A glassworks packs empty half-litre bottles at the cold end of its line. It needs a palletizer that sets a whole layer at a time on a pallet, because hand stacking no longer keeps up. The bottles arrive standing, spread across a conveyor. The floor is flat and may not be dug out. An operator lays the pads by hand, and a hand truck brings and fetches the pallets. Glass dust settles on everything. The works' own fitters, who have a saw, a drill and a welding set, look after the machine. The works supplies fence, light curtains and their stop signals.

| Need | Target or limit |
|---|---|
| Machines a year | 12 |
| Cost to build | at most €75,000 |
| Bottle | 72 mm diameter, 255 mm high, neck 26 mm, lip 30 mm |
| Conveyor top | 960 mm above the floor |
| Pallet | 1420 × 1120 × 144 mm, seven layers, a 5 mm pad under each and one on top |
| Bottles in a layer | at least 220 |
| Heaviest layer | 150 kg |
| Pace | two layers a minute |
| Full pallet | driven out with 50 mm of truck lift |
| Floor space | 8.5 × 3.0 m |
| Height, with supply lines | 5.0 m |
| Heaviest single lift on site | 700 kg |
| Supply | 400 V three-phase, 4.2 kW installed; air at 6 bar |
| Power cut or emergency stop | the layer stays held |
| Spare motors, and air cylinders if any | IEC and ISO sizes |

## Design

## What the pallet and the floor demand

A full stack is 144 + 7 × 255 + 8 × 5 = 1969 mm high. The first layer lands 149 mm above the floor and the seventh at 1709 mm, while bottles arrive at 960 mm.

| Layout | Outcome |
|---|---|
| Sweep the layer sideways on to a sinking pallet | The pallet's underside must sink 749 mm below the floor for layer seven. No pit is allowed. |
| Portal with a rigid hoist mast | The mast must still reach its guides, 3.4 m up, with the head at its lowest. Raised 1.8 m, it stands 5.2 m high, over the 5.0 m limit. |
| Portal with a bare chain | Fits the height, but the head can swing and turn. |
| Portal with a chain and a folding guide arm | Fits, and needs one hoist motor. Chosen. |

The table reaches 2.1 m into the portal, under the head's travel. Standing wholly outside, it would bring the length to about 9.6 m.

## Packing bottles so that they can be gripped

Close-packed rows would lie 62 mm apart, which leaves 32 mm between lips. I use 14 straight lanes of 18 bottles instead: 252 in all. The lane pitch is 78 mm: a 72 mm bottle, a 4 mm rail and 1 mm of play each side.

Squeezing the layer from outside would first have to close thirteen 6 mm gaps. Instead, fifteen rubber tubes hang between and beside the rows. Sucked flat, they pass the 48 mm gap between lips. Inflated to 53 mm, they fill the 52 mm gap between necks. A 150 kg layer is 0.6 kg a bottle. With friction of 0.5, each side must press with 6 N, or 60 mm² of contact at 1 bar. Pressed 0.5 mm into each neck, a tube touches only about π × 5.1 × 3.6 = 58 mm², so friction alone could drop glass. At mid-neck, 220 mm up the bottle, the tubes would also pass 14 mm below the lips. The head therefore grips at 234 mm, with the lips resting on the tubes; the height has to be tried at 150 kg. The outermost tubes have bottles on one side only, so a steel rail backs each.

## Hoist and guide arm

The chain carries a 120 kg head, 150 kg of glass and about 50 kg of the arm: 3.1 kN. A 2.2 kW motor gives 14.7 N m × 25 × 0.94 / 0.067 m = 5.2 kN at 0.4 m/s. A 1.5 kW motor would give 3.5 kN, which leaves little for starting. A 3 kW motor would break the power limit.

The arm has two 1450 mm links. Levelling links make each a parallelogram, so the head stays level. Toothed sectors at the elbow keep both angles equal, so the head stays under the carriage. No joint has a motor, which serves the cost aim. The links swing from 10 to 52 degrees below level over the 1.8 m stroke. Sealed, PTFE-lined bearings suit the dust. The sectors are C45, 20 mm wide and hardened; their flank stress in a brake stop is estimated at 1020 MPa against 1150 allowed.

## Carriage and portal

The moving mass with glass is about 640 kg. The travel motor gives 5.1 × 20 × 0.8 / 0.08 = 1.0 kN, but two driven wheels slip at about 650 N. Ramps are therefore 0.5 m/s², which takes 320 N. Stopping from 0.585 m/s takes 342 mm, so a 450 mm flag announces each station.

Each 80 × 160 × 5 mm beam carries 3.1 kN over 4.44 m. Treated as simply supported, it bends 3.7 mm at 38 MPa. Only the far wheels have flanges, so the rail gauge need not be exact. The long beams bolt in: a fully welded portal would weigh about 750 kg, over the lifting limit.

## Counting off a layer

If the head picked from a pressing queue, bottle 19 would rub against bottle 18. Two gates, one row apart, prevent this. The queue stops at the first, and tongues of the second drop between bottles 18 and 19. Then the first opens and the mat carries the layer to the end stop. Air opens the gates and only their weight closes them, so a misplaced bottle meets about 100 N.

The mat moves 508 mm a turn at 17 rpm, or 0.14 m/s. Clearing a layer and refilling the queue takes 2.95 m, about 20 s.

## Keeping the stack square and letting it out

A frame with sloped lead-in plates surrounds the stack. It must pass the pallet, so it clears the layer by 37 mm on each long side and 88 mm at each end. It catches strays; the arm and two floor guides set the layer's place. A 0.37 kW motor climbs a rack with 2.6 × 50 × 0.6 / 0.05 = 1.56 kN, against about 1 kN of weight. At the top, the frame's lowest part over the pallet's way out is at 2040 mm.

## Making twelve a year

A €3,000 casting pattern would add €250 to each of the first year's machines. Nothing made here needs a pattern or mould: tube is sawn, plate is laser-cut, and most joints are welded or screwed.

| Pieces | Material | Process |
|---|---|---|
| Posts, beams, arm and head tubes | S235 | sawn, drilled, welded |
| Plates, table sides, legs | S235 | laser-cut, some bent |
| Axles, wheels, pivot pins | C45 | turned, keyways or slots cut |
| Gear sectors | C45 | laser-cut, hobbed, hardened |
| Lanes, gate combs, lead-ins | stainless 304 | laser-cut, some bent |
| Gripper bars | aluminium 6063 | sawn |
| Cabinet | DC01 sheet | laser-cut, bent |

Fixing screws in thin walls go into rivet nuts. Sleeves stop screws crushing tubes. Motors, reducers, bearings, chain, mat, tubes and cylinders are bought. Motors have IEC B5 flanges; cylinders are ISO 15552.

## Cables, assembly and service

Power, signals and air reach the carriage on a wire with four trolleys and a fixed clamp. Signals and air then follow the arm through clips, with loops at the joints. The portal goes up first, then carriage, arm from the top down, head, frame, table and cabinet. Lanes, gate combs and gripper are changed for another bottle.

## Check against the brief

| Target | Verdict |
|---|---|
| Cost | Not costed. Stock sections, no patterns and an undriven arm serve it. Parts and hours have to be priced before release. |
| Conveyor height, flat floor | Met once the levelling feet are set: mat at 960 mm, infeed plate at 961 mm; no pit |
| 220 bottles | Met: 252 |
| Seven layers | Met: the hoist brings a layer's base to between 150 and 1936 mm; 149 to 1709 mm is needed, so the first drops 1 mm |
| 150 kg layer | Hoist met: 5.2 kN against 3.1 kN. Grip to be tested. |
| Two layers a minute | Missed. Travel 10.5 s, hoisting 7.1 s and an estimated 4.5 s tube fill leave 7.9 s for the hoist's ramps, release and the pad, since the light curtain stops every drive while it is laid. While a safety switch proves the head over the table, the curtain must stop only travel and frame lift, and a second one between pallet and table, where a fence would stand in the layer's way, must stop every drive. That circuit has to be worked out, since one pair of contactors feeds all four inverters. |
| 50 mm truck lift | Met: 71 mm |
| Floor space | Met: 7.4 × 2.5 m of 8.5 × 3.0 m; 2.9 m wide with the cabinet door open |
| Height | Met: 4.4 m at the air pipe, against 5.0 m |
| 700 kg lift | To be weighed; the table is estimated at 560 kg before lanes and gates |
| 4.2 kW | To be checked: 3.87 kW of motors and 0.24 kW of control supply leave 0.09 kW for the four brake coils. Their ratings are needed before release; if they add up to more, the 24 V supply must be smaller. |
| Layer held | Brake met: 25 × 25 / 0.067 = 9.3 kN against 3.1 kN. A check valve keeps the tubes full; leakage to be tested. |
| IEC and ISO spares | Met |
| Works' own fitters | Tubes can be sawn, drilled and welded on site. Laser-cut, turned and hobbed pieces must be stocked; that list has to be drawn up. |
| Glass dust | Missed: the arm's main bearings are sealed, but its rod ends and greased sectors are open and must be covered, as must the frame lift's rack and pinion. The covers' shape has to be worked out, so that they clear the swinging links and the climbing pinion. |

Still open:
- The parting tongues have 9 mm the tighter way, so the mean bottle diameter may be only 0.5 mm off. The works has to say how far it strays; if further, the second gate's brackets need slots.
- The layer has 17 mm of pallet beyond it on each long side, so the sideways play of arm and pallet has to be added up, and placing needs a trial.
- The top pad is laid at 1964 mm, and the model has no step for the operator; the works must be asked for one.

The pallet passes the guard hoop's tube with 64 mm to spare and its foot with 50 mm. With the hoop 60 mm nearer, the tube would leave 4 mm, which the floor guides' play can use up, and the pallet would overlap the foot by 10 mm. A snag could topple the loose stack on someone.

The model that follows has neither the circuit of both curtains nor the dust covers yet. Next:
1. Prove the grip height, before release.
2. Redraw the circuit of both curtains, before release.
3. Draw the dust covers, before release.
4. Price parts and hours, and get the brake coils' ratings, before release.

design.py (build123d, millimetres) builds the pieces and their assembly, and ends with product, the parts list, where each made piece names the folder of its shop programs. Its other words: bodies: what moves as one, the first standing still; joins: how the copies of a body hold; joints: a tree, each at 0 in the pose drawn; stops: copies that meet at the end of a range; loops: pins that close a linkage; couples: gears, screws, belts and cables; cables: drawn only; order: each copy with the way it comes from, and how far; show: about six seconds of the product at work; stands: false if it is held, hung or bolted down; mounted: what a wall, door or bench holds; carries: the load of its use; yearly: how many are made in a year; spec: the ratings, loads, sizes and flows of such a product; drives: what moves each axis; tools: tool points with their payload. Part 1 of 7:

FILE: design.py
"""Four-post layer palletizer for empty glass bottles, with a chain hoist and a folding guide arm."""
import math

from build123d import *


X, Y, Z = Vector(1, 0, 0), Vector(0, 1, 0), Vector(0, 0, 1)
SIDES = (-1, 1)  # near, far
BASE = (Align.CENTER, Align.CENTER, Align.MIN)
HANGING = (Align.CENTER, Align.CENTER, Align.MAX)
CLEAR = {4: 4.5, 5: 5.5, 6: 6.6, 8: 9, 10: 11, 12: 13.5, 14: 15.5, 16: 17.5, 20: 22}  # ISO 273 medium
PITCH = {4: 0.7, 5: 0.8, 6: 1, 8: 1.25, 10: 1.5, 12: 1.75, 14: 2, 16: 2, 20: 2.5}
HEXAGON = {5: (8, 3.5, 4.7), 6: (10, 4, 5.2), 8: (13, 5.3, 6.8), 10: (16, 6.4, 8.4), 12: (18, 7.5, 10.8),
           14: (21, 8.8, 12.8), 16: (24, 10, 14.8), 20: (30, 12.5, 18)}  # across flats, ISO 4017 head, ISO 4032 nut
KEY = {14: (5, 5, 3), 19: (6, 6, 3.5), 25: (8, 7, 4), 28: (8, 7, 4), 35: (10, 8, 5), 40: (12, 8, 5)}  # DIN 6885 by shaft: width, height, seat depth
RIVET_HOLE = {5: 7, 6: 9, 8: 11, 10: 13}  # a wall thinner than its screw gets a rivet nut
RIVET_NUT = {5: (12, 7), 6: (15, 9), 8: (18, 11), 10: (22, 13)}  # length, thread
KEY_PLAY = 0.3  # over the key's back
SHAFT_PLAY = 0.04  # comes off the shaft in a slip fit


def box(w, h, wall):
    return {"type": "box", "w": w, "h": h, "wall": wall, "r": 2 * wall}


def flat(w, h):
    return {"type": "rect", "w": w, "h": h}


def tube(d, wall):
    return {"type": "tube", "d": d, "wall": wall}


def rod(d):
    return {"type": "round", "d": d}


SLEEVE = {6: tube(12, 2.5), 8: tube(14, 2.5), 10: tube(18, 3.5)}  # by screw: keeps it from crushing a tube or a cover


def sin(angle):
    return math.sin(math.radians(angle))


def cos(angle):
    return math.cos(math.radians(angle))


def tan(angle):
    return math.tan(math.radians(angle))


def grid(xs, ys):
    return [(x, y) for x in xs for y in ys]


def ring(d, angles):
    return [(d / 2 * cos(a), d / 2 * sin(a)) for a in angles]


def both(v):
    return (-v, v)


# Portal: x runs from the pallet posts to the table posts
SPAN, POST_Y, PORTAL_H = 4600, 850, 3440
POST = box(120, 120, 5)
POST_HALF, POST_SLOPE, CAP_T, POST_HOLE_Z = POST["w"] / 2, 30, 4, (800, 3025)
FOOT_T, FOOT_HALF, FOOT_IN, FOOT_OUT = 15, 135, 110, 200
FOOT_HOLES = grid(both(100), (-80, 165))
POST_LENGTH = PORTAL_H - FOOT_T - POST_HALF * tan(POST_SLOPE)
PLATE_T, GUSSET, END_GUSSET, GUSSET_X = 8, (130, 500), (68, 340), 42
BEAM, BEAM_Y, BEAM_Z = box(80, 160, 5), 450, 3220
BEAM_TOP, BEAM_UNDER, BEAM_IN, BEAM_OUT = BEAM_Z + BEAM["h"] / 2, BEAM_Z - BEAM["h"] / 2, BEAM_Y - BEAM["w"] / 2, BEAM_Y + BEAM["w"] / 2
PAD_T, BEAM_BOLTS = 12, grid(both(65), both(48))  # bolted beam ends
BEAM_X = POST_HALF + PLATE_T + PAD_T
CORNER_OUTLINE = [(902, 3040), (902, 3368), (788, 3432), (345, 3432), (345, 3125), (560, 3125), (720, 3040)]
KNEE, KNEE_ANGLE, KNEE_Y, KNEE_BOLT_Z = box(70, 70, 4), 20, 550, 58
KNEE_WAY = Vector(1, sin(KNEE_ANGLE), math.hypot(1, sin(KNEE_ANGLE)) * tan(KNEE_ANGLE)).normalized()  # mitre and bevel are equal, so one brace suits all four corners
KNEE_LENGTH = (POST_Y - KNEE_Y) / KNEE_WAY.Y
KNEE_X = POST_HALF + KNEE_LENGTH * KNEE_WAY.X
RAIL, RAIL_X = flat(30, 20), (380, 4498)
BUFFER_D, BUFFER_H, BUFFER_Z, BUFFER_LUG_T = 63, 50, 3365, 20
FLOOR_TIE = box(60, 40, 3)
GUIDE, GUIDE_X, GUIDE_Z = flat(20, 30), 8, (45, 3000)
TIE, TIE_Z, TIE_BOLT_Y = box(30, 50, 3), (180, 1810), 815
TIE_LUG, TIE_SLOT = (46, 86), 10  # the slots let the rack be set plumb and to the pinion
TIE_HALF = TIE_BOLT_Y - TIE_LUG[0] / 2

# Festoon and air supply
WIRE_D, WIRE_Y, WIRE_Z = 6, -700, 3745
MAST_X, MAST_RIB_Y = 44, -630
MAST_OUTLINE = [(-775, PORTAL_H), (-450, PORTAL_H), (-570, 3800), (-750, 3800)]
TOW_X, TROLLEY_PITCH, TROLLEYS, TOW_SCREWS = 985, 855, 4, grid(both(40), [-18])
SADDLE_DROP, SADDLE_WAYS = 115, ((-22, 18), (0, 12), (20, 14))  # across, diameter: power, signals, air
AIR_PIPE, PIPE_Z, PIPE_Y, PIPE_TOP, PIPE_R = tube(26.9, 2.6), 3485, (-180, -1430), 4400, 110
PIPE_CLAMP_Y, PIPE_SCREW_X = (-300, -540), both(23)
PIPE_SCREWS = grid(PIPE_SCREW_X, PIPE_CLAMP_Y)

MOTORS = {  # flange, bolt circle, spigot, screw, shaft, shaft length, body, finned length, axis to top of terminal box, brake, brake length
    71: dict(P=160, M=130, N=110, screw=8, D=14, E=30, AC=138, L=160, AD=110, brake=87, brake_l=36),
    80: dict(P=200, M=165, N=130, screw=10, D=19, E=40, AC=156, L=190, AD=124, brake=103, brake_l=43),
    100: dict(P=250, M=215, N=180, screw=12, D=28, E=60, AC=196, L=250, AD=150, brake=148, brake_l=55)}
FLANGE_T, DIAGONALS = 12, (45, 135, 225, 315)
REDUCERS = {  # motor frame, bore, case radius and width, input's offset and flange distance, wheel radius, place and reach of the torque arm's eye
    "travel": dict(frame=80, bore=35, R=72, W=100, offset=-63, reach=115, wheel=46, eye=(55, 140), foot=99, ratio=20),
    "hoist": dict(frame=100, bore=40, R=105, W=150, offset=0, reach=175, wheel=85, eye=(-170, 120), foot=118, ratio=25),
    "lift": dict(frame=71, bore=25, R=60, W=84, offset=50, reach=95, wheel=36, eye=None, foot=87, ratio=50)}
FRAMES = {**{axis: r["frame"] for axis, r in REDUCERS.items()}, "table": 80}
LIFT_BOLTS = ring(90, DIAGONALS)
COLLAR, COLLAR_WALL = 18, 10

# Bearing units UCFL207 and UCP208, and rod end M20; the inserts' balls and cages are left out
UCFL_A = 161  # length of the flange
UCFL_W = 90  # width of the flange
UCFL_E = 130  # bolt spacing
UCFL_HOLE = 16  # bolt hole
UCFL_G = 15  # flange thickness
UCFL_HUB = 34  # height of the housing
UCFL_I = 19  # height of the bearing's middle
UCFL_BORE = 35  # shaft diameter
UCFL_SEAT = 72  # ball seat of the insert
UCFL_B = 42.9  # inner ring's length
UCFL_SHORT = 17.5  # inner ring from the middle to its short end
UCFL_BO = 20  # insert's outer ring width
UCFL_RIM = 46.1  # inner ring's outside
UCFL_GRUB = 8  # two grub screws, 120 degrees apart
UCFL_END = 6  # grub screws from the long end
UCP_H = 49.2  # shaft height
UCP_L = 184  # length of the foot
UCP_A = 54  # width of the foot
UCP_E = 137  # bolt spacing
UCP_HOLE = 17  # bolt slot width
UCP_SLOT = 21  # bolt slot length
UCP_G = 18  # foot thickness at the bolts
UCP_TOP = 98  # height in all
UCP_BODY = 35  # width of the housing round the bearing
UCP_BORE = 40  # shaft diameter
UCP_SEAT = 80  # ball seat of the insert
UCP_B = 49.2  # inner ring's length
UCP_SHORT = 19  # inner ring from the middle to its short end
UCP_BO = 21  # insert's outer ring width
UCP_RIM = 51.8  # inner ring's outside
UCP_GRUB = 8  # two grub screws, 120 degrees apart
UCP_END = 8  # grub screws from the long end
GRUB_WAYS = [Vector(p) for p in ring(2, (30, 150))]
ROD_END_D = 20  # bore in the ball (H7)
ROD_END_TH = 20  # thread
ROD_END_PITCH = 1.5  # thread pitch
ROD_END_B = 25  # ball width
ROD_END_C = 18  # eye width
ROD_END_HEAD = 50  # eye diameter
ROD_END_BALL = 34.93  # ball diameter
ROD_END_H = 78  # ball's centre to the end of the stud
ROD_END_TL = 47  # thread length

# Carriage, where it stands over the pallet
CHEEK_Y = 313  # inner face of the shoulder, elbow and wrist plates
SIDE_Y = CHEEK_Y + PLATE_T
SIDE_OUT = SIDE_Y + PLATE_T
CARRIAGE_X, SIDE_TOP = (620, 1928), 3500
SIDE_OUTLINE = [(CARRIAGE_X[0], 3090), (740, 3090), (800, 3215), (1760, 3215), (1820, 3090), (CARRIAGE_X[1], 3090), (CARRIAGE_X[1], SIDE_TOP),
                (1450, SIDE_TOP), (1420, 3375), (1225, 3375), (1205, SIDE_TOP), (900, SIDE_TOP), (860, 3455), (CARRIAGE_X[0], 3455)]
BUMPER, BUMPER_LENGTH, STRUT_AT = box(60, 60, 3), 960, (1890, 3170)
TRAVEL = (RAIL_X[0] + BUFFER_H + BUMPER["w"] - CARRIAGE_X[0], RAIL_X[1] - BUFFER_H - BUMPER["w"] - CARRIAGE_X[1])
WHEEL_D, WHEEL_W, WHEEL_HUB, AXLE_D, AXLE_X = 160, 36, (65, 28), UCFL_BORE, (760, 1540)
WHEEL_OUTSIDE = [(WHEEL_D, WHEEL_W), (WHEEL_HUB[0], WHEEL_W + WHEEL_HUB[1])]
WHEEL_FLANGE_D, WHEEL_FLANGE_W, WHEEL_TREAD = 172, 8, RAIL["w"] + 2  # the far wheels straddle their rail; the near ones float on theirs
GUIDE_WHEEL_W = WHEEL_TREAD + 2 * WHEEL_FLANGE_W
GUIDE_WHEEL_PROUD = (GUIDE_WHEEL_W - WHEEL_W) / 2  # of the axle's end
GUIDE_WHEEL_OUTSIDE = [(WHEEL_FLANGE_D, GUIDE_WHEEL_W), (WHEEL_HUB[0], WHEEL_OUTSIDE[-1][1] + GUIDE_WHEEL_PROUD)]
GUIDE_WHEEL_GROOVE = (WHEEL_D, WHEEL_FLANGE_W, WHEEL_FLANGE_W + WHEEL_TREAD)  # diameter, from, to
WHEEL_SCREW = 11  # from the hub's end
AXLE_Z, AXLE_HALF = BEAM_TOP + RAIL["h"] + WHEEL_D / 2, BEAM_Y + WHEEL_W / 2
TRAVEL_DRIVE_Y, TRAVEL_DRIVE_TILT = REDUCERS["travel"]["foot"] + PAD_T - SIDE_Y, 18
WHEEL_SEATS = [(32, 50), (2 * AXLE_HALF - 32, 50)]
DRIVE_SEATS = [*WHEEL_SEATS, (AXLE_HALF + TRAVEL_DRIVE_Y, 50)]
ROLLER_D, ROLLER_W, ROLLER_STUD, ROLLER_NUT, ECCENTRIC = 35, 19, 20, 8, 2  # each roller is set by turning its eccentric stud
ROLLER_GAP = 2  # under the beams the rollers only keep the flanges from climbing
BLOCK, BLOCK_X, BLOCK_LENGTH = flat(50, 30), (660, 1860), BEAM_IN - 5 - SIDE_OUT
BLOCK_Z = BEAM_UNDER - ROLLER_GAP - ROLLER_D / 2
TOW, TOW_Z, TOW_END = box(50, 50, 3), 3690, 400
GUARD_OUTLINE = [(TOW_X - 22, 3540), (TOW_X + 22, 3540), (TOW_X + 22, 3600), (1380, 3600), (1460, SIDE_TOP + 2), (1510, SIDE_TOP + 2), (1398, 3640),
                 (TOW_X - 22, 3640)]
GUARD_SCREW_Z = (3560, 3620)
SENSOR_NOSE, SENSOR_TAIL, FLAG, FLAG_LENGTH = 49, 20, box(35, 35, 3), 450  # from full speed the carriage stops in 342
TRAVEL_SENSORS = [(1730, 3255), (1775, 3255)]  # a flag's first edge slows the carriage; its last stops it at its station and sets the counter
HOIST_SENSOR, SWITCH_LUG_T = (1660, 3127), 4  # sees the upper link when the head is at the top
CARRIAGE_BOX, BOX_SCREWS = (TOW_X - TOW["w"] / 2, 130, TOW_Z), grid(both(112), [0])

# Hoist
HEAD_X = 1070  # the chain's line
CHAIN_WIRE, CHAIN_PITCH, CHAIN_WIDE, CHAIN_LINKS, POCKETS = 7, 21, 23, 41, 10  # EN 818-7 hoist chain 7 x 21
CHAIN_R = POCKETS * CHAIN_PITCH / math.pi
DECK, DECK_X, DECK_Z, SEAT = box(60, 100, 5), (TOW_X, 1160), 3370, flat(45, 20)
DECK_TOP, DECK_UNDER = DECK_Z + DECK["h"] / 2, DECK_Z - DECK["h"] / 2
HOIST_Z, HOIST_D = DECK_TOP + SEAT["h"] + UCP_H, UCP_BORE
HOIST_DRIVE_X = DECK_X[1] + DECK["w"] / 2 + PAD_T + REDUCERS["hoist"]["foot"]
HOIST_SHAFT_X = (945, 1415)
HOIST_SEATS = [(HEAD_X + 8 - HOIST_SHAFT_X[0], 56), (HOIST_DRIVE_X - HOIST_SHAFT_X[0], 56)]
CHAIN_RIM, CHAIN_GROOVE, FAIRLEAD_DROP = CHAIN_R + 12, CHAIN_R - CHAIN_WIDE / 2, HOIST_Z - DECK_Z - PAD_T  # from the wheel's axis
CHAIN_GUIDE_T, CHAIN_GUIDE_WALL, CHAIN_GUIDE_GAP, CHAIN_GUIDE_FOOT = 20, 16, 2, 14  # guide and stripper
CHAIN_GUIDE_HALF, CHAIN_GUIDE_SCREW = 132, 116
CHAIN_GROOVE_W, STRIPPER_T = CHAIN_WIRE + 2, 6  # the groove takes the standing links; the lying ones bed on both sides of it
CHAIN_STOP_D, CHAIN_STOP_LENGTH = 40, 50
LIMIT_Z, LIMIT_LEVER, LIMIT_ANGLE, LIMIT_DEEP = 3163, 70, 40, 28  # the upper link meets the final limit's roller 35 mm of chain above the top
LIMIT_SCREWS = grid((-55, -25), [0])
BUCKET_R, BUCKET_Y, BUCKET_Z, BUCKET_T = 108, (30, 225), 2995, 2

# Arm: two parallelograms, geared together at the elbow
ARM, ARM_ANGLE, HOIST_RANGE = 1450, 23.5, (-670, 1116)  # pivot to pivot; below level; chain paid out
# The sectors hold the elbow up with 530 N m: 730 MPa on their flanks, 1020 in a brake stop, against 1150 for teeth hardened to 52 HRC
# Their teeth run in open-gear grease; teeth and joint faces are kept free of paint, and two hardened dowels carry the torque
MODULE, TEETH, SECTOR_TEETH, SECTOR_T, SECTOR_HUB, BACKLASH = 5, 30, 7, 20, 44, 0.2  # gear sectors
SECTOR_R, SECTOR_CLOCK = MODULE * TEETH / 2, (4.5, 4.5 + 180 / TEETH)
SECTOR_SCREWS, SECTOR_DOWELS, DOWEL_D, DOWEL_LENGTH = ring(64, (30, 150, 210, 330)), ring(64, (90, 270)), 8, 40
DOWEL_FIT = 0.015  # m6; the blind hole and the elbow plate keep each dowel in
LINK_X, LINK_Z = 410, 85  # from an arm's pivot to its levelling link's
SHOULDER = (900, 3078)
ELBOW = (SHOULDER[0] + ARM * cos(ARM_ANGLE), SHOULDER[1] - ARM * sin(ARM_ANGLE) - SECTOR_R)  # midway between its two pivots
WRIST = (SHOULDER[0], 2 * ELBOW[1] - SHOULDER[1])
CHORD, CHORD_Y, CHORD_START = box(30, 50, 3), 265, 33
LIMIT_Y = CHORD_Y - LIMIT_LEVER * cos(LIMIT_ANGLE)
BOSS_D, BOSS_W, CROSS_TUBE = 80, 40, tube(42.4, 2.6)
PIN_D, PIVOT_OD, PIVOT_BALL, PIVOT_W, PIVOT_SHOULDER = 30, 47, 40.7, (18, 22), 42  # PTFE-lined spherical plain bearings GE 30 UK-2RS
BOSS_INSIDE = [(37, 14), (PIVOT_SHOULDER, BOSS_W - PIVOT_W[0]), (PIVOT_OD - 0.02, BOSS_W)]
BOSS_IN, BOSS_OUT = CHORD_Y - BOSS_W / 2, CHORD_Y + BOSS_W / 2
PIVOT_Y = BOSS_OUT - PIVOT_W[0] / 2
SPACER_LENGTH = CHEEK_Y - PIVOT_Y - PIVOT_W[1] / 2 - 0.3
PIVOT_SPACER = ([(36, SPACER_LENGTH)], [(PIN_D + 0.2, SPACER_LENGTH)])
PIN_Y, KEEPER_T, KEEPER_X, KEEPER_SCREWS = (-SIDE_Y - 2, SIDE_Y + 12), 6, 10, grid([23], both(18))  # DIN 15058 keepers
PIN_SLOT = (SIDE_Y - PIN_Y[0] - 0.2, SIDE_Y - PIN_Y[0] + KEEPER_T + 0.4)
BRACE, BRACE_ANGLE, BRACE_X = box(30, 40, 2), 30, 200
BRACE_LENGTH = (2 * CHORD_Y - CHORD["w"]) / sin(BRACE_ANGLE)
HALF_BRACE_LENGTH = BRACE_LENGTH / 2 - BRACE["w"] / 2 / sin(2 * BRACE_ANGLE)
HOSE_BAR, HOSE_BAR_Y, HOSE_BAR_START, CLIP_X = box(25, 25, 3), -120, 18.5, (330, 725, 1120)
CLIP_WAYS = ((-13, 14), (13, 10))  # across, diameter: air, signals
ROD, ROD_NUT_X, ROD_NUT_H, ROD_BUSH_LENGTH = tube(33.7, 2.6), 36, 10, 50
ROD_START = ROD_NUT_X + ROD_NUT_H + ROD_BUSH_LENGTH
ROD_BUSH = ([(34, ROD_BUSH_LENGTH), (28.2, ROD_BUSH_LENGTH + 10)], [(ROD_END_D, 36), (22, ROD_BUSH_LENGTH + 10)])
ROD_SPACER = ([(34, CHEEK_Y - CHORD_Y - ROD_END_B / 2)], [(ROD_END_D + 0.5, CHEEK_Y - CHORD_Y - ROD_END_B / 2)])
SHOULDER_OUTLINE = [(845, 3028), (950, 3028), (1030, 3120), (1365, 3112), (1365, 3295), (845, 3295)]
SHOULDER_BOLTS = grid((880, 1105, 1330), [3255])
ELBOW_HALF = [(-100, 85), (-45, 120), (70, 112), (385, 196), (452, 196)]
ELBOW_TUBE, ELBOW_TUBES = tube(60.3, 4), grid([400], both(68))
WRIST_OUTLINE = [(620, 1636), (1520, 1636), (1520, 1684), (1390, 1684), (1335, 1726), (1190, 1735), (985, 1855), (900, 1835), (620, 1690)]

# The layer and the head
BOTTLE = [(0, 0), (33, 0), (36, 5), (36, 150), (29, 172), (13, 195), (13, 243), (15, 245), (15, 255), (0, 255)]  # radius, height
BOTTLE_D, LANES, LANE_PITCH, PER_ROW, LAYER_Z = 72, 14, 78, 18, 1266
ROW_LENGTH = PER_ROW * BOTTLE_D
LANE_Y = [(k - (LANES - 1) / 2) * LANE_PITCH for k in range(LANES)]
BAR_Y = [(k - LANES / 2) * LANE_PITCH for k in range(LANES + 1)]
GRIP_D, GRIP_Z, GRIP_STUD = 53, LAYER_Z + 234, 30  # the tubes, inflated, are 1 mm wider than the gap between necks
BAR, BAR_LENGTH, BAR_TOP = box(20, 80, 2), 1560, 1606
HANGER_T, HANGER_W = 12, 36
HANGER_X = [HEAD_X + x for x in both((BAR_LENGTH + HANGER_T) / 2)]
GRIPPER, GRIPPER_X, GRIPPER_Y = box(40, 30, 3), (264, 2000), 590
GRIPPER_TOP, GRIPPER_IN = BAR_TOP + GRIPPER["h"], GRIPPER_Y - GRIPPER["w"] / 2
SKIRT_OUTLINE, SKIRT_T, SKIRT_Y = [(330, BAR_TOP), (385, 1546), (1775, 1546), (1775, BAR_TOP)], 3, 600
RUB_X, RUB_Z, RUB_SCREWS = (840, 1685), 1574, grid(both(55), [0])
CARRIER, CARRIER_X, HEAD_BOLT_Y = box(60, 40, 4), (660, HEAD_X, 1480), both(195)
CARRIER_TOP = GRIPPER_TOP + CARRIER["h"]
BRIDGE_H, BRIDGE_W, BRIDGE_HALF, BRIDGE_T, FORCE_RING_H, SPRING_H = 92, 44, 45, 15, 12, 30  # sprung chain anchor
ANCHOR_Z, ANCHOR_PIN = CARRIER_TOP + BRIDGE_H + FORCE_RING_H, 34
CHAIN_Z = ANCHOR_Z + ANCHOR_PIN - 4  # where the first link bears
BACKING, BACKING_Y = box(20, 30, 2), BAR_Y[-1] + GRIP_D / 2  # takes the outer tubes' one-sided thrust
MANIFOLD_X, MANIFOLD_INLET, RELIEF_Y = 1975, (-490, 1658), 430  # inlet and relief valve
G_HALF = (21, 1.814)  # ISO 228 G1/2: diameter, pitch
HEAD_VALVE, HEAD_REGULATOR, VALVE_SCREWS = (742, 1672), (980, 1672), grid(both(68), [0])
VALVE_W, REGULATOR_W, VALVE_H = 115, 90, 56

# Pallet, centering frame and guard hoop
PALLET, PALLET_X, TRAY_T = (1420, 1120, 144), 1110, 5
FRAME, FRAME_Z, FRAME_Y, FRAME_X = box(40, 120, 2.5), 195, 600, (354, 1866)  # middles of its tubes
FRAME_TOP, FRAME_IN = FRAME_Z + FRAME["h"] / 2, FRAME_Y - FRAME["w"] / 2
BACK, BACK_X = box(60, 160, 4), 85
FRAME_START, FRAME_END = BACK_X + BACK["w"] / 2, FRAME_X[1] + FRAME["w"] / 2 + 5
UPRIGHT_Y, UPRIGHT_Z, UPRIGHT_TOP, UPRIGHT_T = 738, 70, 775, 12
BACK_FACE = BACK_X - BACK["w"] / 2
RIB_X, RIB_OUTLINE = BACK_FACE - PLATE_T, [(0, 185), (0, 600), (-15, 600), (-45, 300), (-45, 185)]
UPRIGHT_OUTLINE = [(-52, UPRIGHT_Z), (122, UPRIGHT_Z), (122, UPRIGHT_TOP), (0, UPRIGHT_TOP), (-52, 762), (-52, 720), (18, 700),
                   (18, 620), (RIB_X, 600), (RIB_X, 215), (18, 195), (18, 128), (-52, 112)]
GUIDE_ROLLER_D, GUIDE_PLAY = 50, 0.3  # all the frame's rollers have eccentric axles, and are set to this play on site
GUIDE_ROLLERS = [(GUIDE_X + s * (GUIDE["w"] / 2 + GUIDE_ROLLER_D / 2 + GUIDE_PLAY), z) for s, z in ((-1, 742), (1, 646), (1, 165), (-1, 88))]
ROLLER_BOSS, SIDE_ROLLER_Z = flat(30, 30), (240, 575)  # side rollers take the 350 N m of the off-centre pinion
SIDE_ROLLER_X, SIDE_ROLLER_Y = GUIDE_X + ROLLER_W / 2 + ROLLER_NUT, POST_Y - POST_HALF - GUIDE["h"] - GUIDE_PLAY - ROLLER_D / 2
FRAME_SENSOR, STOP_BLOCK = (100, 92), flat(30, 20)  # a switch sees a block on the post at each end of the lift; four more stop the uprights
LIFT_MAST, LIFT_MAST_Y, LIFT_MAST_Z = box(30, 50, 4), -440, (130, 1860)
# At the top the frame's underside is at 2055, so that a full pallet of seven layers (1969 with its top pad) is driven out under it
RACK, RACK_TOP, RACK_MODULE, PINION_TEETH, FRAME_RANGE = flat(30, 30), 2155, 4, 25, (0, 1920)  # the rack's top end
RACK_X, RACK_PITCH = LIFT_MAST["w"] - POST_HALF, math.pi * RACK_MODULE
RACK_GAPS = (-4, 155)  # first and last, counted from the pinion's lowest place
BACK_ROLLER_X = RACK_X + (RACK["w"] + ROLLER_W) / 2 + ROLLER_NUT  # a roller behind the rack sets the mesh and keeps it
BACK_ROLLER_Y = LIFT_MAST_Y - RACK["h"] / 2 - ROLLER_D / 2 - 0.1
PINION_Y = LIFT_MAST_Y + RACK["h"] / 2 - RACK_MODULE + RACK_MODULE * PINION_TEETH / 2
PINION_OUTSIDE, PINION_BORE = [(RACK_MODULE * (PINION_TEETH + 2), 28), (50, 52)], REDUCERS["lift"]["bore"]
PINION_SHAFT_LENGTH, PINION_SEATS = 290, [(26, 40), (230, 40)]
LEAD_T, LEAD_FOOT, LEAD_RISE, LEAD_ANGLE, LEAD_EAR = 2, 26, 80, 55, 30
LEAD_NOSE = -FRAME["w"] / 2 - 4  # where slope and foot would meet; the fold then lies flush with the tube's inner face
LEAD_LENGTHS = (1340, 1040)
STRAP_X, STRAP_W, STRAP_T, STRAP_Z, STRAP_SCREW_Z = 455, 25, 3, (120, 230), (160, 212)
PALLET_GUIDE_T, PALLET_GUIDE_H, PALLET_GUIDE_LEGS, PALLET_FLARE, PALLET_PLAY = 6, 90, (150, 100, 120), 25, 4  # at the pallet's far corners
PALLET_GUIDE_X, PALLET_GUIDE_Y = PALLET[0] / 2 + PALLET_PLAY + PALLET_GUIDE_T, PALLET[1] / 2 + 1 + PALLET_GUIDE_T
GUIDE_FOOT, GUIDE_ANCHORS = (130, 70), grid(both(45), [5])
HOOP, HOOP_X, HOOP_Y, HOOP_H, HOOP_R, HOOP_RAIL_Z = tube(42.4, 3.2), (1905, 2345), -775, 950, 130, 490
HOOP_RAIL, HOOP_ANCHORS = flat(10, 40), grid([0], both(45))

# Accumulation table
TABLE_X, TABLE_Y, TABLE_Z, TABLE_T, TABLE_FLANGE = (2490, 4890, 7290), 690, (700, 965), 4, 50
TABLE_IN, TABLE_MID, FLANGE_Y, LEG_Y = TABLE_Y - TABLE_T, sum(TABLE_Z) / 2, TABLE_Y - 32, TABLE_Y - 10
MAT_TOP, MAT_T, MAT_R, MAT_HALF, MAT_X = 960, 10, 80, 600, (2610, 7170)  # mat, shafts and bed
MAT_SHAFT_Z, MAT_WHEEL_Y, MAT_SHAFT_Y = MAT_TOP - MAT_T - MAT_R, (-480, -240, 0, 240, 480), (-740, 740, 780)
BED, BED_X, RUNNER, RUNNER_X, RUNNER_Y, STRIP_T = box(40, 60, 2), range(2800, 7001, 700), box(20, 20, 2), (2720, 7060), range(-500, 501, 200), 3
RUNNER_Z = MAT_TOP - MAT_T - STRIP_T - RUNNER["h"] / 2
RETURN_BAR, RETURN_X = tube(33.7, 2.6), (3300, 4350, 5400, 6450)
LEG_X, LEG_W, LEG_DEEP, LEG_Z, LEG_FOOT = (3330, 6720), (220, 400), 110, 150, (180, 40)  # the foot: from the leg's fold and from its face
LEG_TIE, LEG_TIE_Z, STRETCHER, STRETCHER_Z, STRETCHER_X = box(40, 40, 2), 200, box(30, 100, 2), 275, (3270, 6660)
NOSE_X, NOSE_T, NOSE_LIP, NOSE_BAR, NOSE_SCREWS = 2483, 3, 60, box(30, 30, 3), grid((-600, 0, 600), [880])
LID_X, LID_SCREW_X, HINGE_Y, HINGE_SCREWS = (NOSE_X + NOSE_LIP + 3, 2805), (2590, 2770), both(480), grid(both(45), both(16))
HINGE_PIN = 10  # above the leaves' backs
STOP_X, COMB_X, COMB_T, COMB_FOOT, COMB_TOP, STOP_TOP = 2860, (4720, 5950, 7150), 3, 46, 1270, 1085
# The welded grid of lanes, the gates' combs and the gripper are change parts, one set for each size of bottle
DIVIDER_T, DIVIDER_Z, DIVIDER_END, DIVIDER_NOTCH = 4, (1025, 1075), 7200, 12
SIDE_RAIL_Y = BAR_Y[-1] - DIVIDER_T / 2  # flush with the outer lane rails, so that the side rails take the layer's spread
STOP_BAR, STOP_BAR_HALF = box(30, 30, 2), 635  # stiffener of the end stop
DEAD_PLATE_X = (MAT_X[1] + 30, TABLE_X[2] + 7)  # transfer plate at the infeed
PICK_X = STOP_X + 2 + ROW_LENGTH / 2
SIDE_POST, SIDE_POST_X, SIDE_POST_Z, WEB_SCREW_Z = flat(25, 25), (3195, 4035), (745, 1280), (770, 920)
SIDE_RAIL, SIDE_RAIL_X, SIDE_RAIL_Z, SIDE_ROD, SIDE_ROD_LENGTH, PHOTOCELL_Z = flat(6, 30), (2880, 4440), 1095, rod(12), 190, 1140
SIDE_ROD_PLAY = 0.5
TRUNK, TRUNK_X, TRUNK_Z = box(25, 40, 2), (3010, 4215), 825
FENCE, FENCE_X, FENCE_Z, FENCE_LEAN, FENCE_R, FENCE_TIP = tube(25, 4), (2985, 4240), (750, 1290), 15, 80, 180
FENCE_SPACER, FENCE_GAP = SLEEVE[6], 22
FENCE_ROD, FENCE_ROD_AT = rod(14), (285, 440, 590, 700)  # measured along the upright
# Two gates, one row's length apart, count off a layer. The queue runs up to the first; when all lane sensors stay covered, the mat stops and the
# parting gate's tongues sink into the 24 mm wedges beside the point where bottles 18 and 19 touch. The first gate opens, the mat takes the layer
# to the end stop, and the first gate closes in the gap behind it before the parting gate opens again
GATE, GATE_X, GATE_Y, GATE_STROKE, GATE_STUD = box(40, 40, 2), 4490, 728, 250, rod(30)  # gates
GATE_FACE, PARTING_X, GATE_Z = GATE_X + GATE["w"] / 2 + COMB_T, GATE_X + COMB_T + ROW_LENGTH, (1120, 1260)  # shut, the bars stay 25 above rails and mouths
GATE_FINGER = [(11, GATE_Z[0] - GATE["h"] / 2), (11, 996), (5, 990)]  # half of one, from its root to its tip
PARTING_TONGUE = [(18, GATE_Z[1] - GATE["h"] / 2), (12, 1110), (12, 1040), (9, 1020), (5, 1020), (4, 1030), (4, 1100)]  # it straddles a lane rail
GATE_BRACKET_X, REED_Z = both(28), 50
SENSOR_BAR, SENSOR_BAR_HALF, LANE_SENSOR_X = flat(50, 8), 560, GATE_FACE + ROW_LENGTH + 1.5 * BOTTLE_D  # over the 20th bottle of each lane
LANE_SENSOR_Y = [y + 12 for y in LANE_Y]  # each looks at the bottle's rim, beside its open mouth
SENSOR_BOX, SENSOR_BOX_SIZE, SENSOR_BOX_SCREWS = (4050, 750), (230, 104, 46), grid(both(127), [0])
CYLINDER_SCREWS, CYLINDER_WH, CYLINDER_LENGTH = grid(both(23.25), both(23.25)), 37, 106 + GATE_STROKE  # ISO 15552, bore 50
CYLINDER_HALF, PORT_Z, PORT_DEEP, G_QUARTER = 32.5, 16 - CYLINDER_LENGTH, 12, (13.2, 1.337)  # the lower port, ISO 228 G1/4: diameter, pitch
THROTTLE_D, THROTTLE_H, THROTTLE_THREAD, THROTTLE_REACH = 18, 20, 8, 28
ISLAND, ISLAND_SCREWS, TABLE_BOX, TABLE_BOX_SCREWS = (3640, 905), grid(both(275), [0]), (3620, 610), grid(both(152), [0])
ROLLER_PITCH, CHAIN_ROLLER, SPROCKET_TEETH, DRIVE_LINKS, DRIVE_CENTRES, DRIVE_DROP = 19.05, 12.07, (15, 19), 54, 352.2, 310  # ISO 606 12B-1
SPROCKET_R = [ROLLER_PITCH / 2 / sin(180 / n) for n in SPROCKET_TEETH]
TABLE_DRIVE = (MAT_X[0] + math.sqrt(DRIVE_CENTRES ** 2 - DRIVE_DROP ** 2), MAT_SHAFT_Z - DRIVE_DROP)
VARIATOR_Y, VARIATOR_FEET, VARIATOR_RATIO, HANGER_TUBE = 290, grid(both(100), (185, 295)), 65, box(40, 40, 4)
DRIVE_PLATE, DRIVE_TAKE_UP = (-130, 160, 160, 320), (-10, 30)  # the gearmotor slides in slots, which take up 15 mm of centres
TAIL_TAKE_UP, MAT_SAG = (-25, 3), 50  # the tail bearings slide to close and track the mat; its growth hangs between the return bars
SPROCKET_Y, SPROCKET_KEY_Y, COVER_R, COVER_DEEP, COVER_T, COVER_SCREW_X = 748, 760, 95, 100, 2, (200, 258)
MAT_SEATS = [(y + 9 - MAT_SHAFT_Y[0], 40) for y in MAT_WHEEL_Y]
HEAD_SEATS = [*MAT_SEATS, (SPROCKET_KEY_Y - MAT_SHAFT_Y[0], 32)]
STEADY_Y, STEADY_T, STEADY_SCREWS = 135, 12, grid((98, 132), [0])  # backs the head shaft's middle against the mat's pull
STEADY_WASHER, STEADY_WASHER_T = tube(24, 7.8), 2  # ISO 7093

# Control cabinet
CABINET, CABINET_X, CABINET_Z, CABINET_T = (690, 1010, 190), 4905, 1208, 2.5  # wide, high, deep; its middle
BRACKET, BRACKET_Z = flat(10, 50), both(420)
CABINET_Y = -POST_Y - POST_HALF - BRACKET["w"]
GASKET_T, GASKET_FREE, DOOR_DEEP, EARTH_STUD = 4, 5.5, 26, (298, 385)
DOOR_Y = CABINET_Y - CABINET[2] - GASKET_T - DOOR_DEEP
CABINET_SCREWS, PANEL_SCREWS = grid((-230, 150), BRACKET_Z), grid((-200, 290), BRACKET_Z)  # the shell to its brackets; the panel to bosses welded in the shell
PANEL_X, PANEL_SPACER, PANEL_GAP = (-225, 315), rod(16), 15
PANEL_FACE = 2 * CABINET_T + PANEL_GAP
DIN_Z, DIN_LENGTH, DIN_H = (330, 90, -150, -330), 500, 7.5  # EN 60715 top-hat rail 35 x 7.5
MODULES = {  # wide, high, deep; rail; places along it
    "Breaker": ((54, 86, 70), 0, (-170,)), "Small breaker": ((54, 86, 70), 0, (-112, -54)),
    "Power supply": ((63, 124, 110), 0, (20,)), "Controller": ((150, 100, 75), 0, (140,)),
    "Safety relay": ((45, 100, 110), 0, (255,)), "Hoist inverter": ((110, 200, 155), 1, (-140,)), "Small inverter": ((76, 170, 140), 1, (-20, 85, 190)),
    "Contactor": ((45, 80, 90), 2, (-170, -120)), "Fuse module": ((45, 90, 100), 2, (-40,)), "Braking resistor": ((200, 90, 60), 2, (150,)),
    "Terminal row": ((440, 70, 52), 3, (25,))}
BUTTONS = [*grid((-60, 0, 60, 120), [343]), *grid((10, 80, 150), [237])]
STOP_BUTTON, ISOLATOR, DOOR_SCREWS, DOOR_HINGE_Z = (190, 343), (-210, 315), [*grid([-315], both(330)), (315, -20)], both(340)
DOOR_HINGE_Y = CABINET[2] - 3  # from the back
BUTTON_D, GLAND_D, GLANDS, INLET = 22, 40, grid((-170, 150), [105]), (120, 105)
GUARD_SOCKET = (225, 42)  # in the floor, for the plant's light curtains, fence door and stop buttons
VENT, FAN_AT, FAN_DEEP, OUTLET_AT = 125, (-10, 95), 60, (190, 95)  # cut-out; fan in the floor; outlet in the side
SHELL_STUD, DOOR_STUD, DOOR_SWING = (250, 478), (295, 395), 130
EARTH_LOOP = 100  # the door's earth lead hangs in a loop that pays out as the door swings
DUCT_WAYS, DUCT_WAY_Y = ((16, 18), (-1, 12), (-18, 10)), CABINET_Y - 21  # across, diameter: power, signals, frame lift
DUCT, DUCT_X, DUCT_TOP = box(60, 50, 2), SPAN + 22, 3385

# Fasteners
BOLTS = {  # ISO 4017: thread, length
    "Knee bolt": (12, 25), "Beam bolt": (16, 40), "Wire screw": (6, 25), "Pipe clamp screw": (5, 70), "Flange unit bolt": (14, 40),
    "Torque arm screw": (10, 70), "Pillow block bolt": (14, 35), "Chain guide screw": (8, 25), "Tow screw": (6, 30), "Motor guard screw": (6, 25),
    "Carriage box screw": (5, 16), "Travel motor screw": (10, 25), "Hoist motor screw": (12, 25), "Lift motor screw": (8, 25),
    "Table motor screw": (10, 25), "Shoulder bolt": (12, 30), "Sector screw": (8, 35), "Keeper screw": (6, 12), "Hose clip screw": (5, 35),
    "Rod bolt": (20, 90), "Head bolt": (10, 80), "Rubbing plate screw": (5, 16), "Hanger screw": (6, 45), "Manifold screw": (6, 45),
    "Valve screw": (5, 10), "Guide roller bolt": (12, 30), "Lead in screw": (5, 16), "Tie bolt": (10, 30), "Lift reducer screw": (8, 75),
    "Stretcher screw": (8, 50), "Variator screw": (8, 35), "Cover screw": (6, 120), "Nose screw": (6, 20), "Comb screw": (8, 20),
    "Side post screw": (8, 45), "Side rod screw": (6, 12), "Fence screw": (6, 60), "Cylinder screw": (8, 20), "Gate bracket screw": (8, 25),
    "Gate screw": (8, 55), "Table device screw": (5, 16), "Door screw": (6, 40), "Hinge screw": (5, 16), "Cabinet screw": (8, 12),
    "Din rail screw": (5, 12), "Limit switch screw": (5, 40), "Strap screw": (5, 16), "Steady screw": (8, 25), "Panel screw": (8, 16)}
NUTS = {  # ISO 4032
    "Beam nut": 16, "Post anchor nut": 16, "Wire nut": 6, "Flange unit nut": 14, "Shoulder nut": 12, "Rod nut": 20, "Anchor nut": 16, "Head nut": 10,
    "Grip nut": 12, "Hoop anchor nut": 10, "Guide anchor nut": 10, "Foot nut": 16, "Variator nut": 8}
SET_SCREWS = {  # ISO 4026: thread, length
    "Wheel set screw": (8, 12), "Ring set screw": (8, 8), "Collar set screw": (8, 10), "Chain wheel set screw": (8, 12), "Pinion set screw": (8, 12),
    "Sprocket set screw": (8, 12)}
KEYS = {  # DIN 6885: shaft, length
    "Axle key": (35, 50), "Hoist key": (40, 56), "Pinion key": (25, 40), "Mat key": (35, 40), "Sprocket key": (35, 32)}


# Features that the pieces share

def at(x, y, z, up=Z, along=None):
    """A place whose own z points along up and whose own x points along along."""
    return Plane((x, y, z), x_dir=along if along is not None else (Y if abs(up.X) > 0.999 else X), z_dir=up).location


def profile(section):
    """The sketch of a stock section."""
    with BuildSketch() as sketch:
        if section["type"] == "box":
            RectangleRounded(section["w"], section["h"], section["r"])
            RectangleRounded(section["w"] - 2 * section["wall"], section["h"] - 2 * section["wall"], section["r"] - section["wall"], mode=Mode.SUBTRACT)
        elif section["type"] == "rect":
            Rectangle(section["w"], section["h"])
        else:
            Circle(section["d"] / 2)
            if section["type"] == "tube":
                Circle(section["d"] / 2 - section["wall"], mode=Mode.SUBTRACT)
    return sketch.sketch


def outline(points, radius=0, plane=Plane.XY):
    """The sketch of a polygon, with its corners rounded."""
    turning = sum(p[0] * q[1] - q[0] * p[1] for p, q in zip(points, [*points[1:], points[0]]))
    with BuildSketch(plane) as sketch:
        Polygon(*(points if turning > 0 else points[::-1]), align=None)
        if radius:
            fillet(sketch.vertices(), radius)
    return sketch.sketch


def oblong(x0, x1, y0, y1):
    return [(x0, y0), (x1, y0), (x1, y1), (x0, y1)]


def folded(points, t, radius=None, plane=Plane.YZ):
    """The sketch of a bent sheet's section: the points run along one face, and the metal lies to their left."""
    radius, path = radius or t, [Vector(p) for p in points]
    ways = [(q - p).normalized() for p, q in zip(path, path[1:])]
    turns = list(zip([ways[0], *ways], [*ways, ways[-1]]))
    other = [p + Z.cross(a + b) * (t / (1 + a.dot(b))) for p, (a, b) in zip(path, turns)]
    with BuildSketch(plane) as sketch:
        Polygon(*path, *other[::-1], align=None)
        for p, q, (a, b) in list(zip(path, other, turns))[1:-1]:
            inside, outside = (q, p) if a.cross(b).Z > 0 else (p, q)
            fillet(sketch.vertices().sort_by_distance(inside)[0], radius)
            fillet(sketch.vertices().sort_by_distance(outside)[0], radius + t)
    return sketch.sketch


def holes(d, points, depth, z=0):
    """Holes along z, from height z upward."""
    with Locations(*[(x, y, z) for x, y in points]):
        Cylinder(d / 2, depth, align=BASE, mode=Mode.SUBTRACT)


def slots(d, points, play, depth):
    """Slots along x, from z = 0 upward; play: how far each reaches to either side of its point."""
    with BuildSketch() as sketch:
        with Locations(*[(x + sum(play) / 2, y) for x, y in points]):
            SlotCenterToCenter(play[1] - play[0], d)
    extrude(sketch.sketch, depth, mode=Mode.SUBTRACT)


def boss(d, points, way, length, mode=Mode.ADD):
    """Round bosses from the points along way."""
    with Locations(*[at(*p, way) for p in points]):
        Cylinder(d / 2, length, align=BASE, mode=mode)


def bore(d, points, way, depth):
    """Holes from the points along way."""
    boss(d, points, way, depth, Mode.SUBTRACT)


def sleeved(screw, points, way, depth):
    """Screw holes across a hollow section; a sleeve goes in through the first wall and stands on the second."""
    bore(CLEAR[screw], points, way, depth)
    bore(SLEEVE[screw]["d"] + 0.5, points, way, depth / 2)


def block(x0, x1, y0, y1, z0, z1, mode=Mode.ADD):
    with Locations(((x0 + x1) / 2, (y0 + y1) / 2, (z0 + z1) / 2)):
        Box(x1 - x0, y1 - y0, z1 - z0, mode=mode)


def key_top(d):
    """From a shaft's axis to the back of its key."""
    return d / 2 - KEY[d][2] + KEY[d][1]


def keyed_bore(d, z0, z1):
    """A hub's bore along z, with its DIN 6885 keyway toward +x."""
    holes(d, [(0, 0)], z1 - z0, z0)
    block(0, key_top(d) + KEY_PLAY, *both(KEY[d][0] / 2), z0, z1, Mode.SUBTRACT)


def cut_length(section, length):
    with BuildPart() as piece:
        extrude(profile(section), length)
    return piece.part


def plate(points, t, *drilled, radius=0):
    """A flat piece; drilled: (diameter, places) for each size of hole."""
    with BuildPart() as piece:
        extrude(outline(points, radius), t)
        for d, places in drilled:
            holes(d, places, t)
    return piece.part


def half_section(outside, inside=(), edge=0.5):
    """The (r, z) outline of a turned piece. outside, inside: (diameter, z at which it ends) from z = 0 up; both ends get a lead-in."""
    def steps(rows, lead):
        points = [(d / 2, z) for (d, end), start in zip(rows, [0, *[z for _, z in rows]]) for z in (start, end)]
        (r0, _), (r1, top) = points[0], points[-1]
        return [(r0 + lead, 0), (r0, edge), *points[1:-1], (r1, top - edge), (r1 + lead, top)]
    return steps(outside, -edge), steps(inside, edge) if inside else [(0, 0), (0, outside[-1][1])]


def turned(outside, inside=(), edge=0.5):
    """The sketch that is revolved for a turned piece."""
    outer, inner = half_section(outside, inside, edge)
    return outline(outer + inner[::-1], plane=Plane.XZ)


def keyed_shaft(d, length, seats):
    """Ground bar with closed keyseats toward +x; seats: (middle, length) of each."""
    with BuildPart() as shaft:
        revolve(turned([(d - SHAFT_PLAY, length)], edge=1), Axis.Z)
        with BuildSketch(Plane.YZ.offset(d / 2 - KEY[d][2])):
            for middle, long in seats:
                with Locations((0, middle)):
                    SlotOverall(long, KEY[d][0], rotation=90)
        extrude(amount=KEY[d][2], mode=Mode.SUBTRACT)
    return shaft.part


# Portal

def post(tie_holes):
    with BuildPart() as piece:
        extrude(profile(POST), PORTAL_H)
        split(bisect_by=Plane((0, 0, POST_LENGTH), z_dir=(0, sin(POST_SLOPE), cos(POST_SLOPE))), keep=Keep.BOTTOM)
        if tie_holes:
            bore(RIVET_HOLE[10], [(-POST_HALF, TIE_BOLT_Y - POST_Y, z - FOOT_T) for z in TIE_Z], X, POST["w"])
        bore(CLEAR[12], [(0, -POST_HALF, POST_HOLE_Z[1] - FOOT_T)], Y, POST["h"])  # for the lifting pin
        way = Y if tie_holes else X
        bore(CLEAR[12], [way * -POST_HALF + Z * (POST_HOLE_Z[0] - FOOT_T)], way, POST["h"])  # vent
    return piece.part


def make_pallet_post():
    return post(True)


def make_table_post():
    return post(False)


def make_post_cap():
    return plate(oblong(*both(56), *both(65)), CAP_T, radius=6)


def make_foot_plate():
    return plate(oblong(*both(FOOT_HALF), -FOOT_IN, FOOT_OUT), FOOT_T, (20, FOOT_HOLES), radius=12)


def gusset(wide, high, *drilled):
    return plate([(0, 0), (wide, 0), (wide, 20), (12, high), (0, high)], PLATE_T, *drilled)


def make_foot_gusset():
    return gusset(*GUSSET)


def make_end_gusset():
    return gusset(*END_GUSSET)


def make_cross_beam():
    half = POST_Y - POST_HALF
    with BuildPart() as beam:
        extrude(profile(POST), 2 * half)
        bore(5, [(x, -POST_HALF, half + y) for x, y in PIPE_SCREWS], Y, POST["wall"])  # the air pipe may come down at either end
    return beam.part


def make_outer_corner_plate():
    return plate(CORNER_OUTLINE, PLATE_T, radius=10)


def make_inner_corner_plate():
    return plate(CORNER_OUTLINE, PLATE_T, (CLEAR[16], [(BEAM_Y + y, BEAM_Z + z) for y, z in BEAM_BOLTS]), radius=10)


def make_knee_brace():
    slant = (-tan(KNEE_ANGLE), -tan(KNEE_ANGLE), 1)
    with BuildPart() as brace:
        extrude(profile(KNEE), KNEE_LENGTH + KNEE["w"], both=True)
        split(bisect_by=Plane((0, 0, 0), z_dir=slant), keep=Keep.TOP)
        split(bisect_by=Plane((0, 0, KNEE_LENGTH), z_dir=slant), keep=Keep.BOTTOM)
    return brace.part


def make_knee_pad():
    return plate(oblong(*both(52), *both(78)), PAD_T, (12, grid([0], both(KNEE_BOLT_Z))), radius=8)


def make_knee_lug():
    return plate(oblong(*both(KNEE_Y - BEAM_OUT), *both(78)), PAD_T, (CLEAR[12], grid([0], both(KNEE_BOLT_Z))), radius=8)


def make_long_beam():
    return cut_length(BEAM, SPAN - 2 * BEAM_X)


def make_beam_end_plate():
    return plate(oblong(*both(95), *both(90)), PAD_T, (CLEAR[16], [*BEAM_BOLTS, (0, 0)]), radius=8)


def make_rail():
    return cut_length(RAIL, RAIL_X[1] - RAIL_X[0])


def make_buffer_lug():
    return plate(oblong(*both(30), BEAM_TOP - BUFFER_Z, 32), BUFFER_LUG_T, (10, [(0, 0)]))


def make_buffer():
    with BuildPart() as buffer:
        Cylinder(BUFFER_D / 2, BUFFER_H, align=BASE)
        fillet(buffer.edges().sort_by(Axis.Z)[-1], 4)
        Cylinder(5, BUFFER_LUG_T, align=HANGING)
    return buffer.part


def make_floor_tie():
    return cut_length(FLOOR_TIE, 2 * (POST_Y - FOOT_IN))


def make_guide_bar():
    return cut_length(GUIDE, GUIDE_Z[1] - GUIDE_Z[0])


def floor_anchor(d, grip):
    """The stud above the floor."""
    return bush([(d, grip + 1.5 * d)], [])


def make_post_anchor():
    return floor_anchor(16, FOOT_T)


# Festoon and air supply

def make_festoon_mast():
    return plate(MAST_OUTLINE, PLATE_T, (CLEAR[6], [(WIRE_Y, WIRE_Z)]), (30, [(-680, 3660)]), radius=3)


def make_mast_rib():
    return gusset(88, 320, (AIR_PIPE["d"] + 3, [(MAST_X, PIPE_Z - PORTAL_H)]))


def make_festoon_wire():
    return cut_length(rod(WIRE_D), SPAN + 2 * (MAST_X + 30))


def make_trolley():
    """Two wheels in a housing, and a saddle that clamps two cables and the hose; drawn as one piece"""
    with BuildPart() as trolley:
        extrude(outline([(-60, 26), (60, 26), (60, -8), (16, -62), (-16, -62), (-60, -8)], 10, Plane.XZ), 10, both=True)
        block(-9, 9, -6, 6, 16 - SADDLE_DROP, -60)
        extrude(outline(oblong(-38, 36, -16 - SADDLE_DROP, 18 - SADDLE_DROP), 8, Plane.YZ), 10, both=True)
        bore(WIRE_D + 0.4, [(-60, 0, 0)], X, 120)
        bore(CLEAR[6], [(x, -10, z) for x, z in TOW_SCREWS], Y, 20)
        for y, d in SADDLE_WAYS:
            bore(d + 2, [(-10, y, -SADDLE_DROP)], X, 20)
    return trolley.part


def make_festoon_clamp():
    with BuildPart() as clamp:
        add(make_trolley())
        holes(6, [(0, 0)], 26)
    return clamp.part


def make_air_pipe():
    run = PIPE_Y[0] - PIPE_Y[1]
    with BuildPart() as pipe:
        with BuildLine() as path:
            FilletPolyline((0, 0, 0), (0, 0, run), (PIPE_TOP - PIPE_Z, 0, run), radius=PIPE_R)
        sweep(profile(AIR_PIPE), path.line)
    return pipe.part


def make_pipe_clamp():
    """Its screws draw two halves on to the pipe; the halves are drawn as one"""
    high = PIPE_Z - PORTAL_H
    with BuildPart() as clamp:
        extrude(outline(oblong(-34, 34, -15, 15), 6), high + 20)
        bore(AIR_PIPE["d"], [(0, -15, high)], Y, 30)
        holes(CLEAR[5], grid(PIPE_SCREW_X, [0]), high + 20)
    return clamp.part


def make_air_unit():
    """Shut-off valve and regulator: a compression end for the pipe, G1/2 inside, and two outlets."""
    with BuildPart() as unit:
        extrude(outline(oblong(-30, 30, -30, 30), 8), -70)
        Cylinder(20, 25, align=BASE)
        boss(44, [(30, 0, -35)], X, 60)
        boss(46, [(0, -30, -35)], -Y, 22)
        holes(AIR_PIPE["d"], [(0, 0)], 25)
    return unit.part


# Bought drive units and fasteners

def hexagon(d, high):
    with BuildPart() as body:
        with BuildSketch():
            RegularPolygon(HEXAGON[d][0] / 2, 6, major_radius=False)
        extrude(amount=high)
    return body.part


def make_bolt(name):
    d, length = BOLTS[name]
    with BuildPart() as bolt:
        add(hexagon(d, HEXAGON[d][1]))
        Cylinder(d / 2, length, align=HANGING)
    return bolt.part


def nut(d, high):
    with BuildPart() as body:
        add(hexagon(d, high))
        holes(d, [(0, 0)], high)
    return body.part


def make_nut(name):
    return nut(NUTS[name], HEXAGON[NUTS[name]][2])


def make_rivet_nut(d):
    """Its thin lip and the bulge behind the wall are left off"""
    long, thread = RIVET_NUT[d]
    with BuildPart() as insert:
        Cylinder(RIVET_HOLE[d] / 2, long, align=HANGING)
        holes(d, [(0, 0)], long, -long)
        bore(d + 0.8, [(0, 0, 0)], -Z, long - thread)
    return insert.part

def make_set_screw(name):
    d, length = SET_SCREWS[name]
    with BuildPart() as screw:
        Cylinder(d / 2, length, align=HANGING)
        with BuildSketch():
            RegularPolygon(d / 4, 6, major_radius=False)
        extrude(amount=-3, mode=Mode.SUBTRACT)
    return screw.part


def make_key(name):
    """A parallel key, form A, as it lies in a shaft along z."""
    d, length = KEYS[name]
    with BuildPart() as key:
        with BuildSketch(Plane.YZ.offset(d / 2 - KEY[d][2])):
            SlotOverall(length, KEY[d][0], rotation=90)
        extrude(amount=KEY[d][1])
    return key.part


def motor_stator(frame):
    """Flange, finned body and terminal box; the shaft leaves along +z."""
    m = MOTORS[frame]
    with BuildPart() as stator:
        with BuildSketch(Plane.XY.offset(-55)):
            Circle(m["AC"] * 0.42)
            with PolarLocations(m["AC"] * 0.44, 20):
                Rectangle(m["AC"] * 0.1, 4)
        extrude(amount=55 - m["L"])
        Cylinder(m["AC"] * 0.38, 55, align=HANGING)
        Cylinder(m["P"] / 2, FLANGE_T, align=HANGING)
        Cylinder(m["N"] / 2, 3.5, align=BASE)
        block(-46, 46, m["AC"] * 0.3, m["AD"] - 8, -152, -60)
        block(-49, 49, m["AD"] - 8, m["AD"], -155, -57)
        holes(CLEAR[m["screw"]], ring(m["M"], DIAGONALS), FLANGE_T, -FLANGE_T)
        holes(m["D"] + 0.2, [(0, 0)], m["L"] + 4, -m["L"])
        holes(m["AC"] / 2 + 1, [(0, 0)], m["L"] - 70, 25 - m["L"])
    return stator.part


def motor_rotor(frame):
    """Shaft with its key, cage and fan."""
    m = MOTORS[frame]
    fan = m["L"] + m["brake_l"] + 20
    with BuildPart() as rotor:
        boss(m["D"], [(0, 0, m["E"])], -Z, m["E"] + fan + 50)
        boss(m["AC"] / 2, [(0, 0, -45.2)], -Z, m["L"] - 70.4)
        block(0, key_top(m["D"]), *both(KEY[m["D"]][0] / 2), 8, m["E"] - 3)
        with Locations((0, 0, -fan)), PolarLocations(m["AC"] * 0.2, 6):
            Box(m["AC"] * 0.4, 3, 22)
    return rotor.part


def motor_brake(frame):
    m = MOTORS[frame]
    with BuildPart() as brake:
        boss(m["brake"] - 16, [(0, 0, -m["L"])], -Z, 14)  # lining and armature
        boss(m["brake"], [(0, 0, -m["L"] - 14)], -Z, m["brake_l"] - 14)  # coil and springs
        holes(m["D"] + 1, [(0, 0)], m["brake_l"], -m["L"] - m["brake_l"])
    return brake.part


def motor_cowl(frame):
    m = MOTORS[frame]
    long = m["brake_l"] + 42
    with BuildPart() as cowl:
        boss(m["AC"], [(0, 0, -m["L"])], -Z, long)
        chamfer(cowl.edges().sort_by(Axis.Z)[0], 6)
        bore(m["AC"] - 10, [(0, 0, -m["L"])], -Z, long - 4)
        holes(m["AC"] * 0.13, ring(m["AC"] * 0.62, range(0, 360, 30)), 4, -m["L"] - long)
        holes(m["D"] + 2, [(0, 0)], 4, -m["L"] - long)
    return cowl.part


def motor_end(frame):
    """From the flange to the back of the cowl."""
    return MOTORS[frame]["L"] + MOTORS[frame]["brake_l"] + 42


def motor_encoder(frame):
    with BuildPart() as encoder:
        boss(58, [(0, 0, -motor_end(frame))], -Z, 38)
        bore(MOTORS[frame]["D"] + 0.2, [(0, 0, -motor_end(frame))], -Z, 30)
    return encoder.part


def motor_seat(axis):
    """Where the motor stands on its reducer, with its terminal box free."""
    r = REDUCERS[axis]
    return at(r["reach"], r["offset"], 0, -X, -Y if axis == "lift" else -Z)


def bell_flange(frame, seat):
    """Adds the IEC B5 flange that takes a motor."""
    m = MOTORS[frame]
    with Locations(seat):
        Cylinder(m["P"] / 2, 16, align=BASE)
        Cylinder(m["N"] / 2 + 0.02, 4, align=BASE, mode=Mode.SUBTRACT)
        with Locations(*ring(m["M"], DIAGONALS)):
            Cylinder(m["screw"] / 2, 16, align=BASE, mode=Mode.SUBTRACT)


def input_size(axis):
    """Diameter of the worm or bevel pinion, and how far it reaches from the motor's flange."""
    r = REDUCERS[axis]
    return (2 * (abs(r["offset"]) - r["wheel"]) - 1, r["reach"] + r["R"] - 15) if r["offset"] else (50, r["reach"] - r["wheel"] - 0.5)
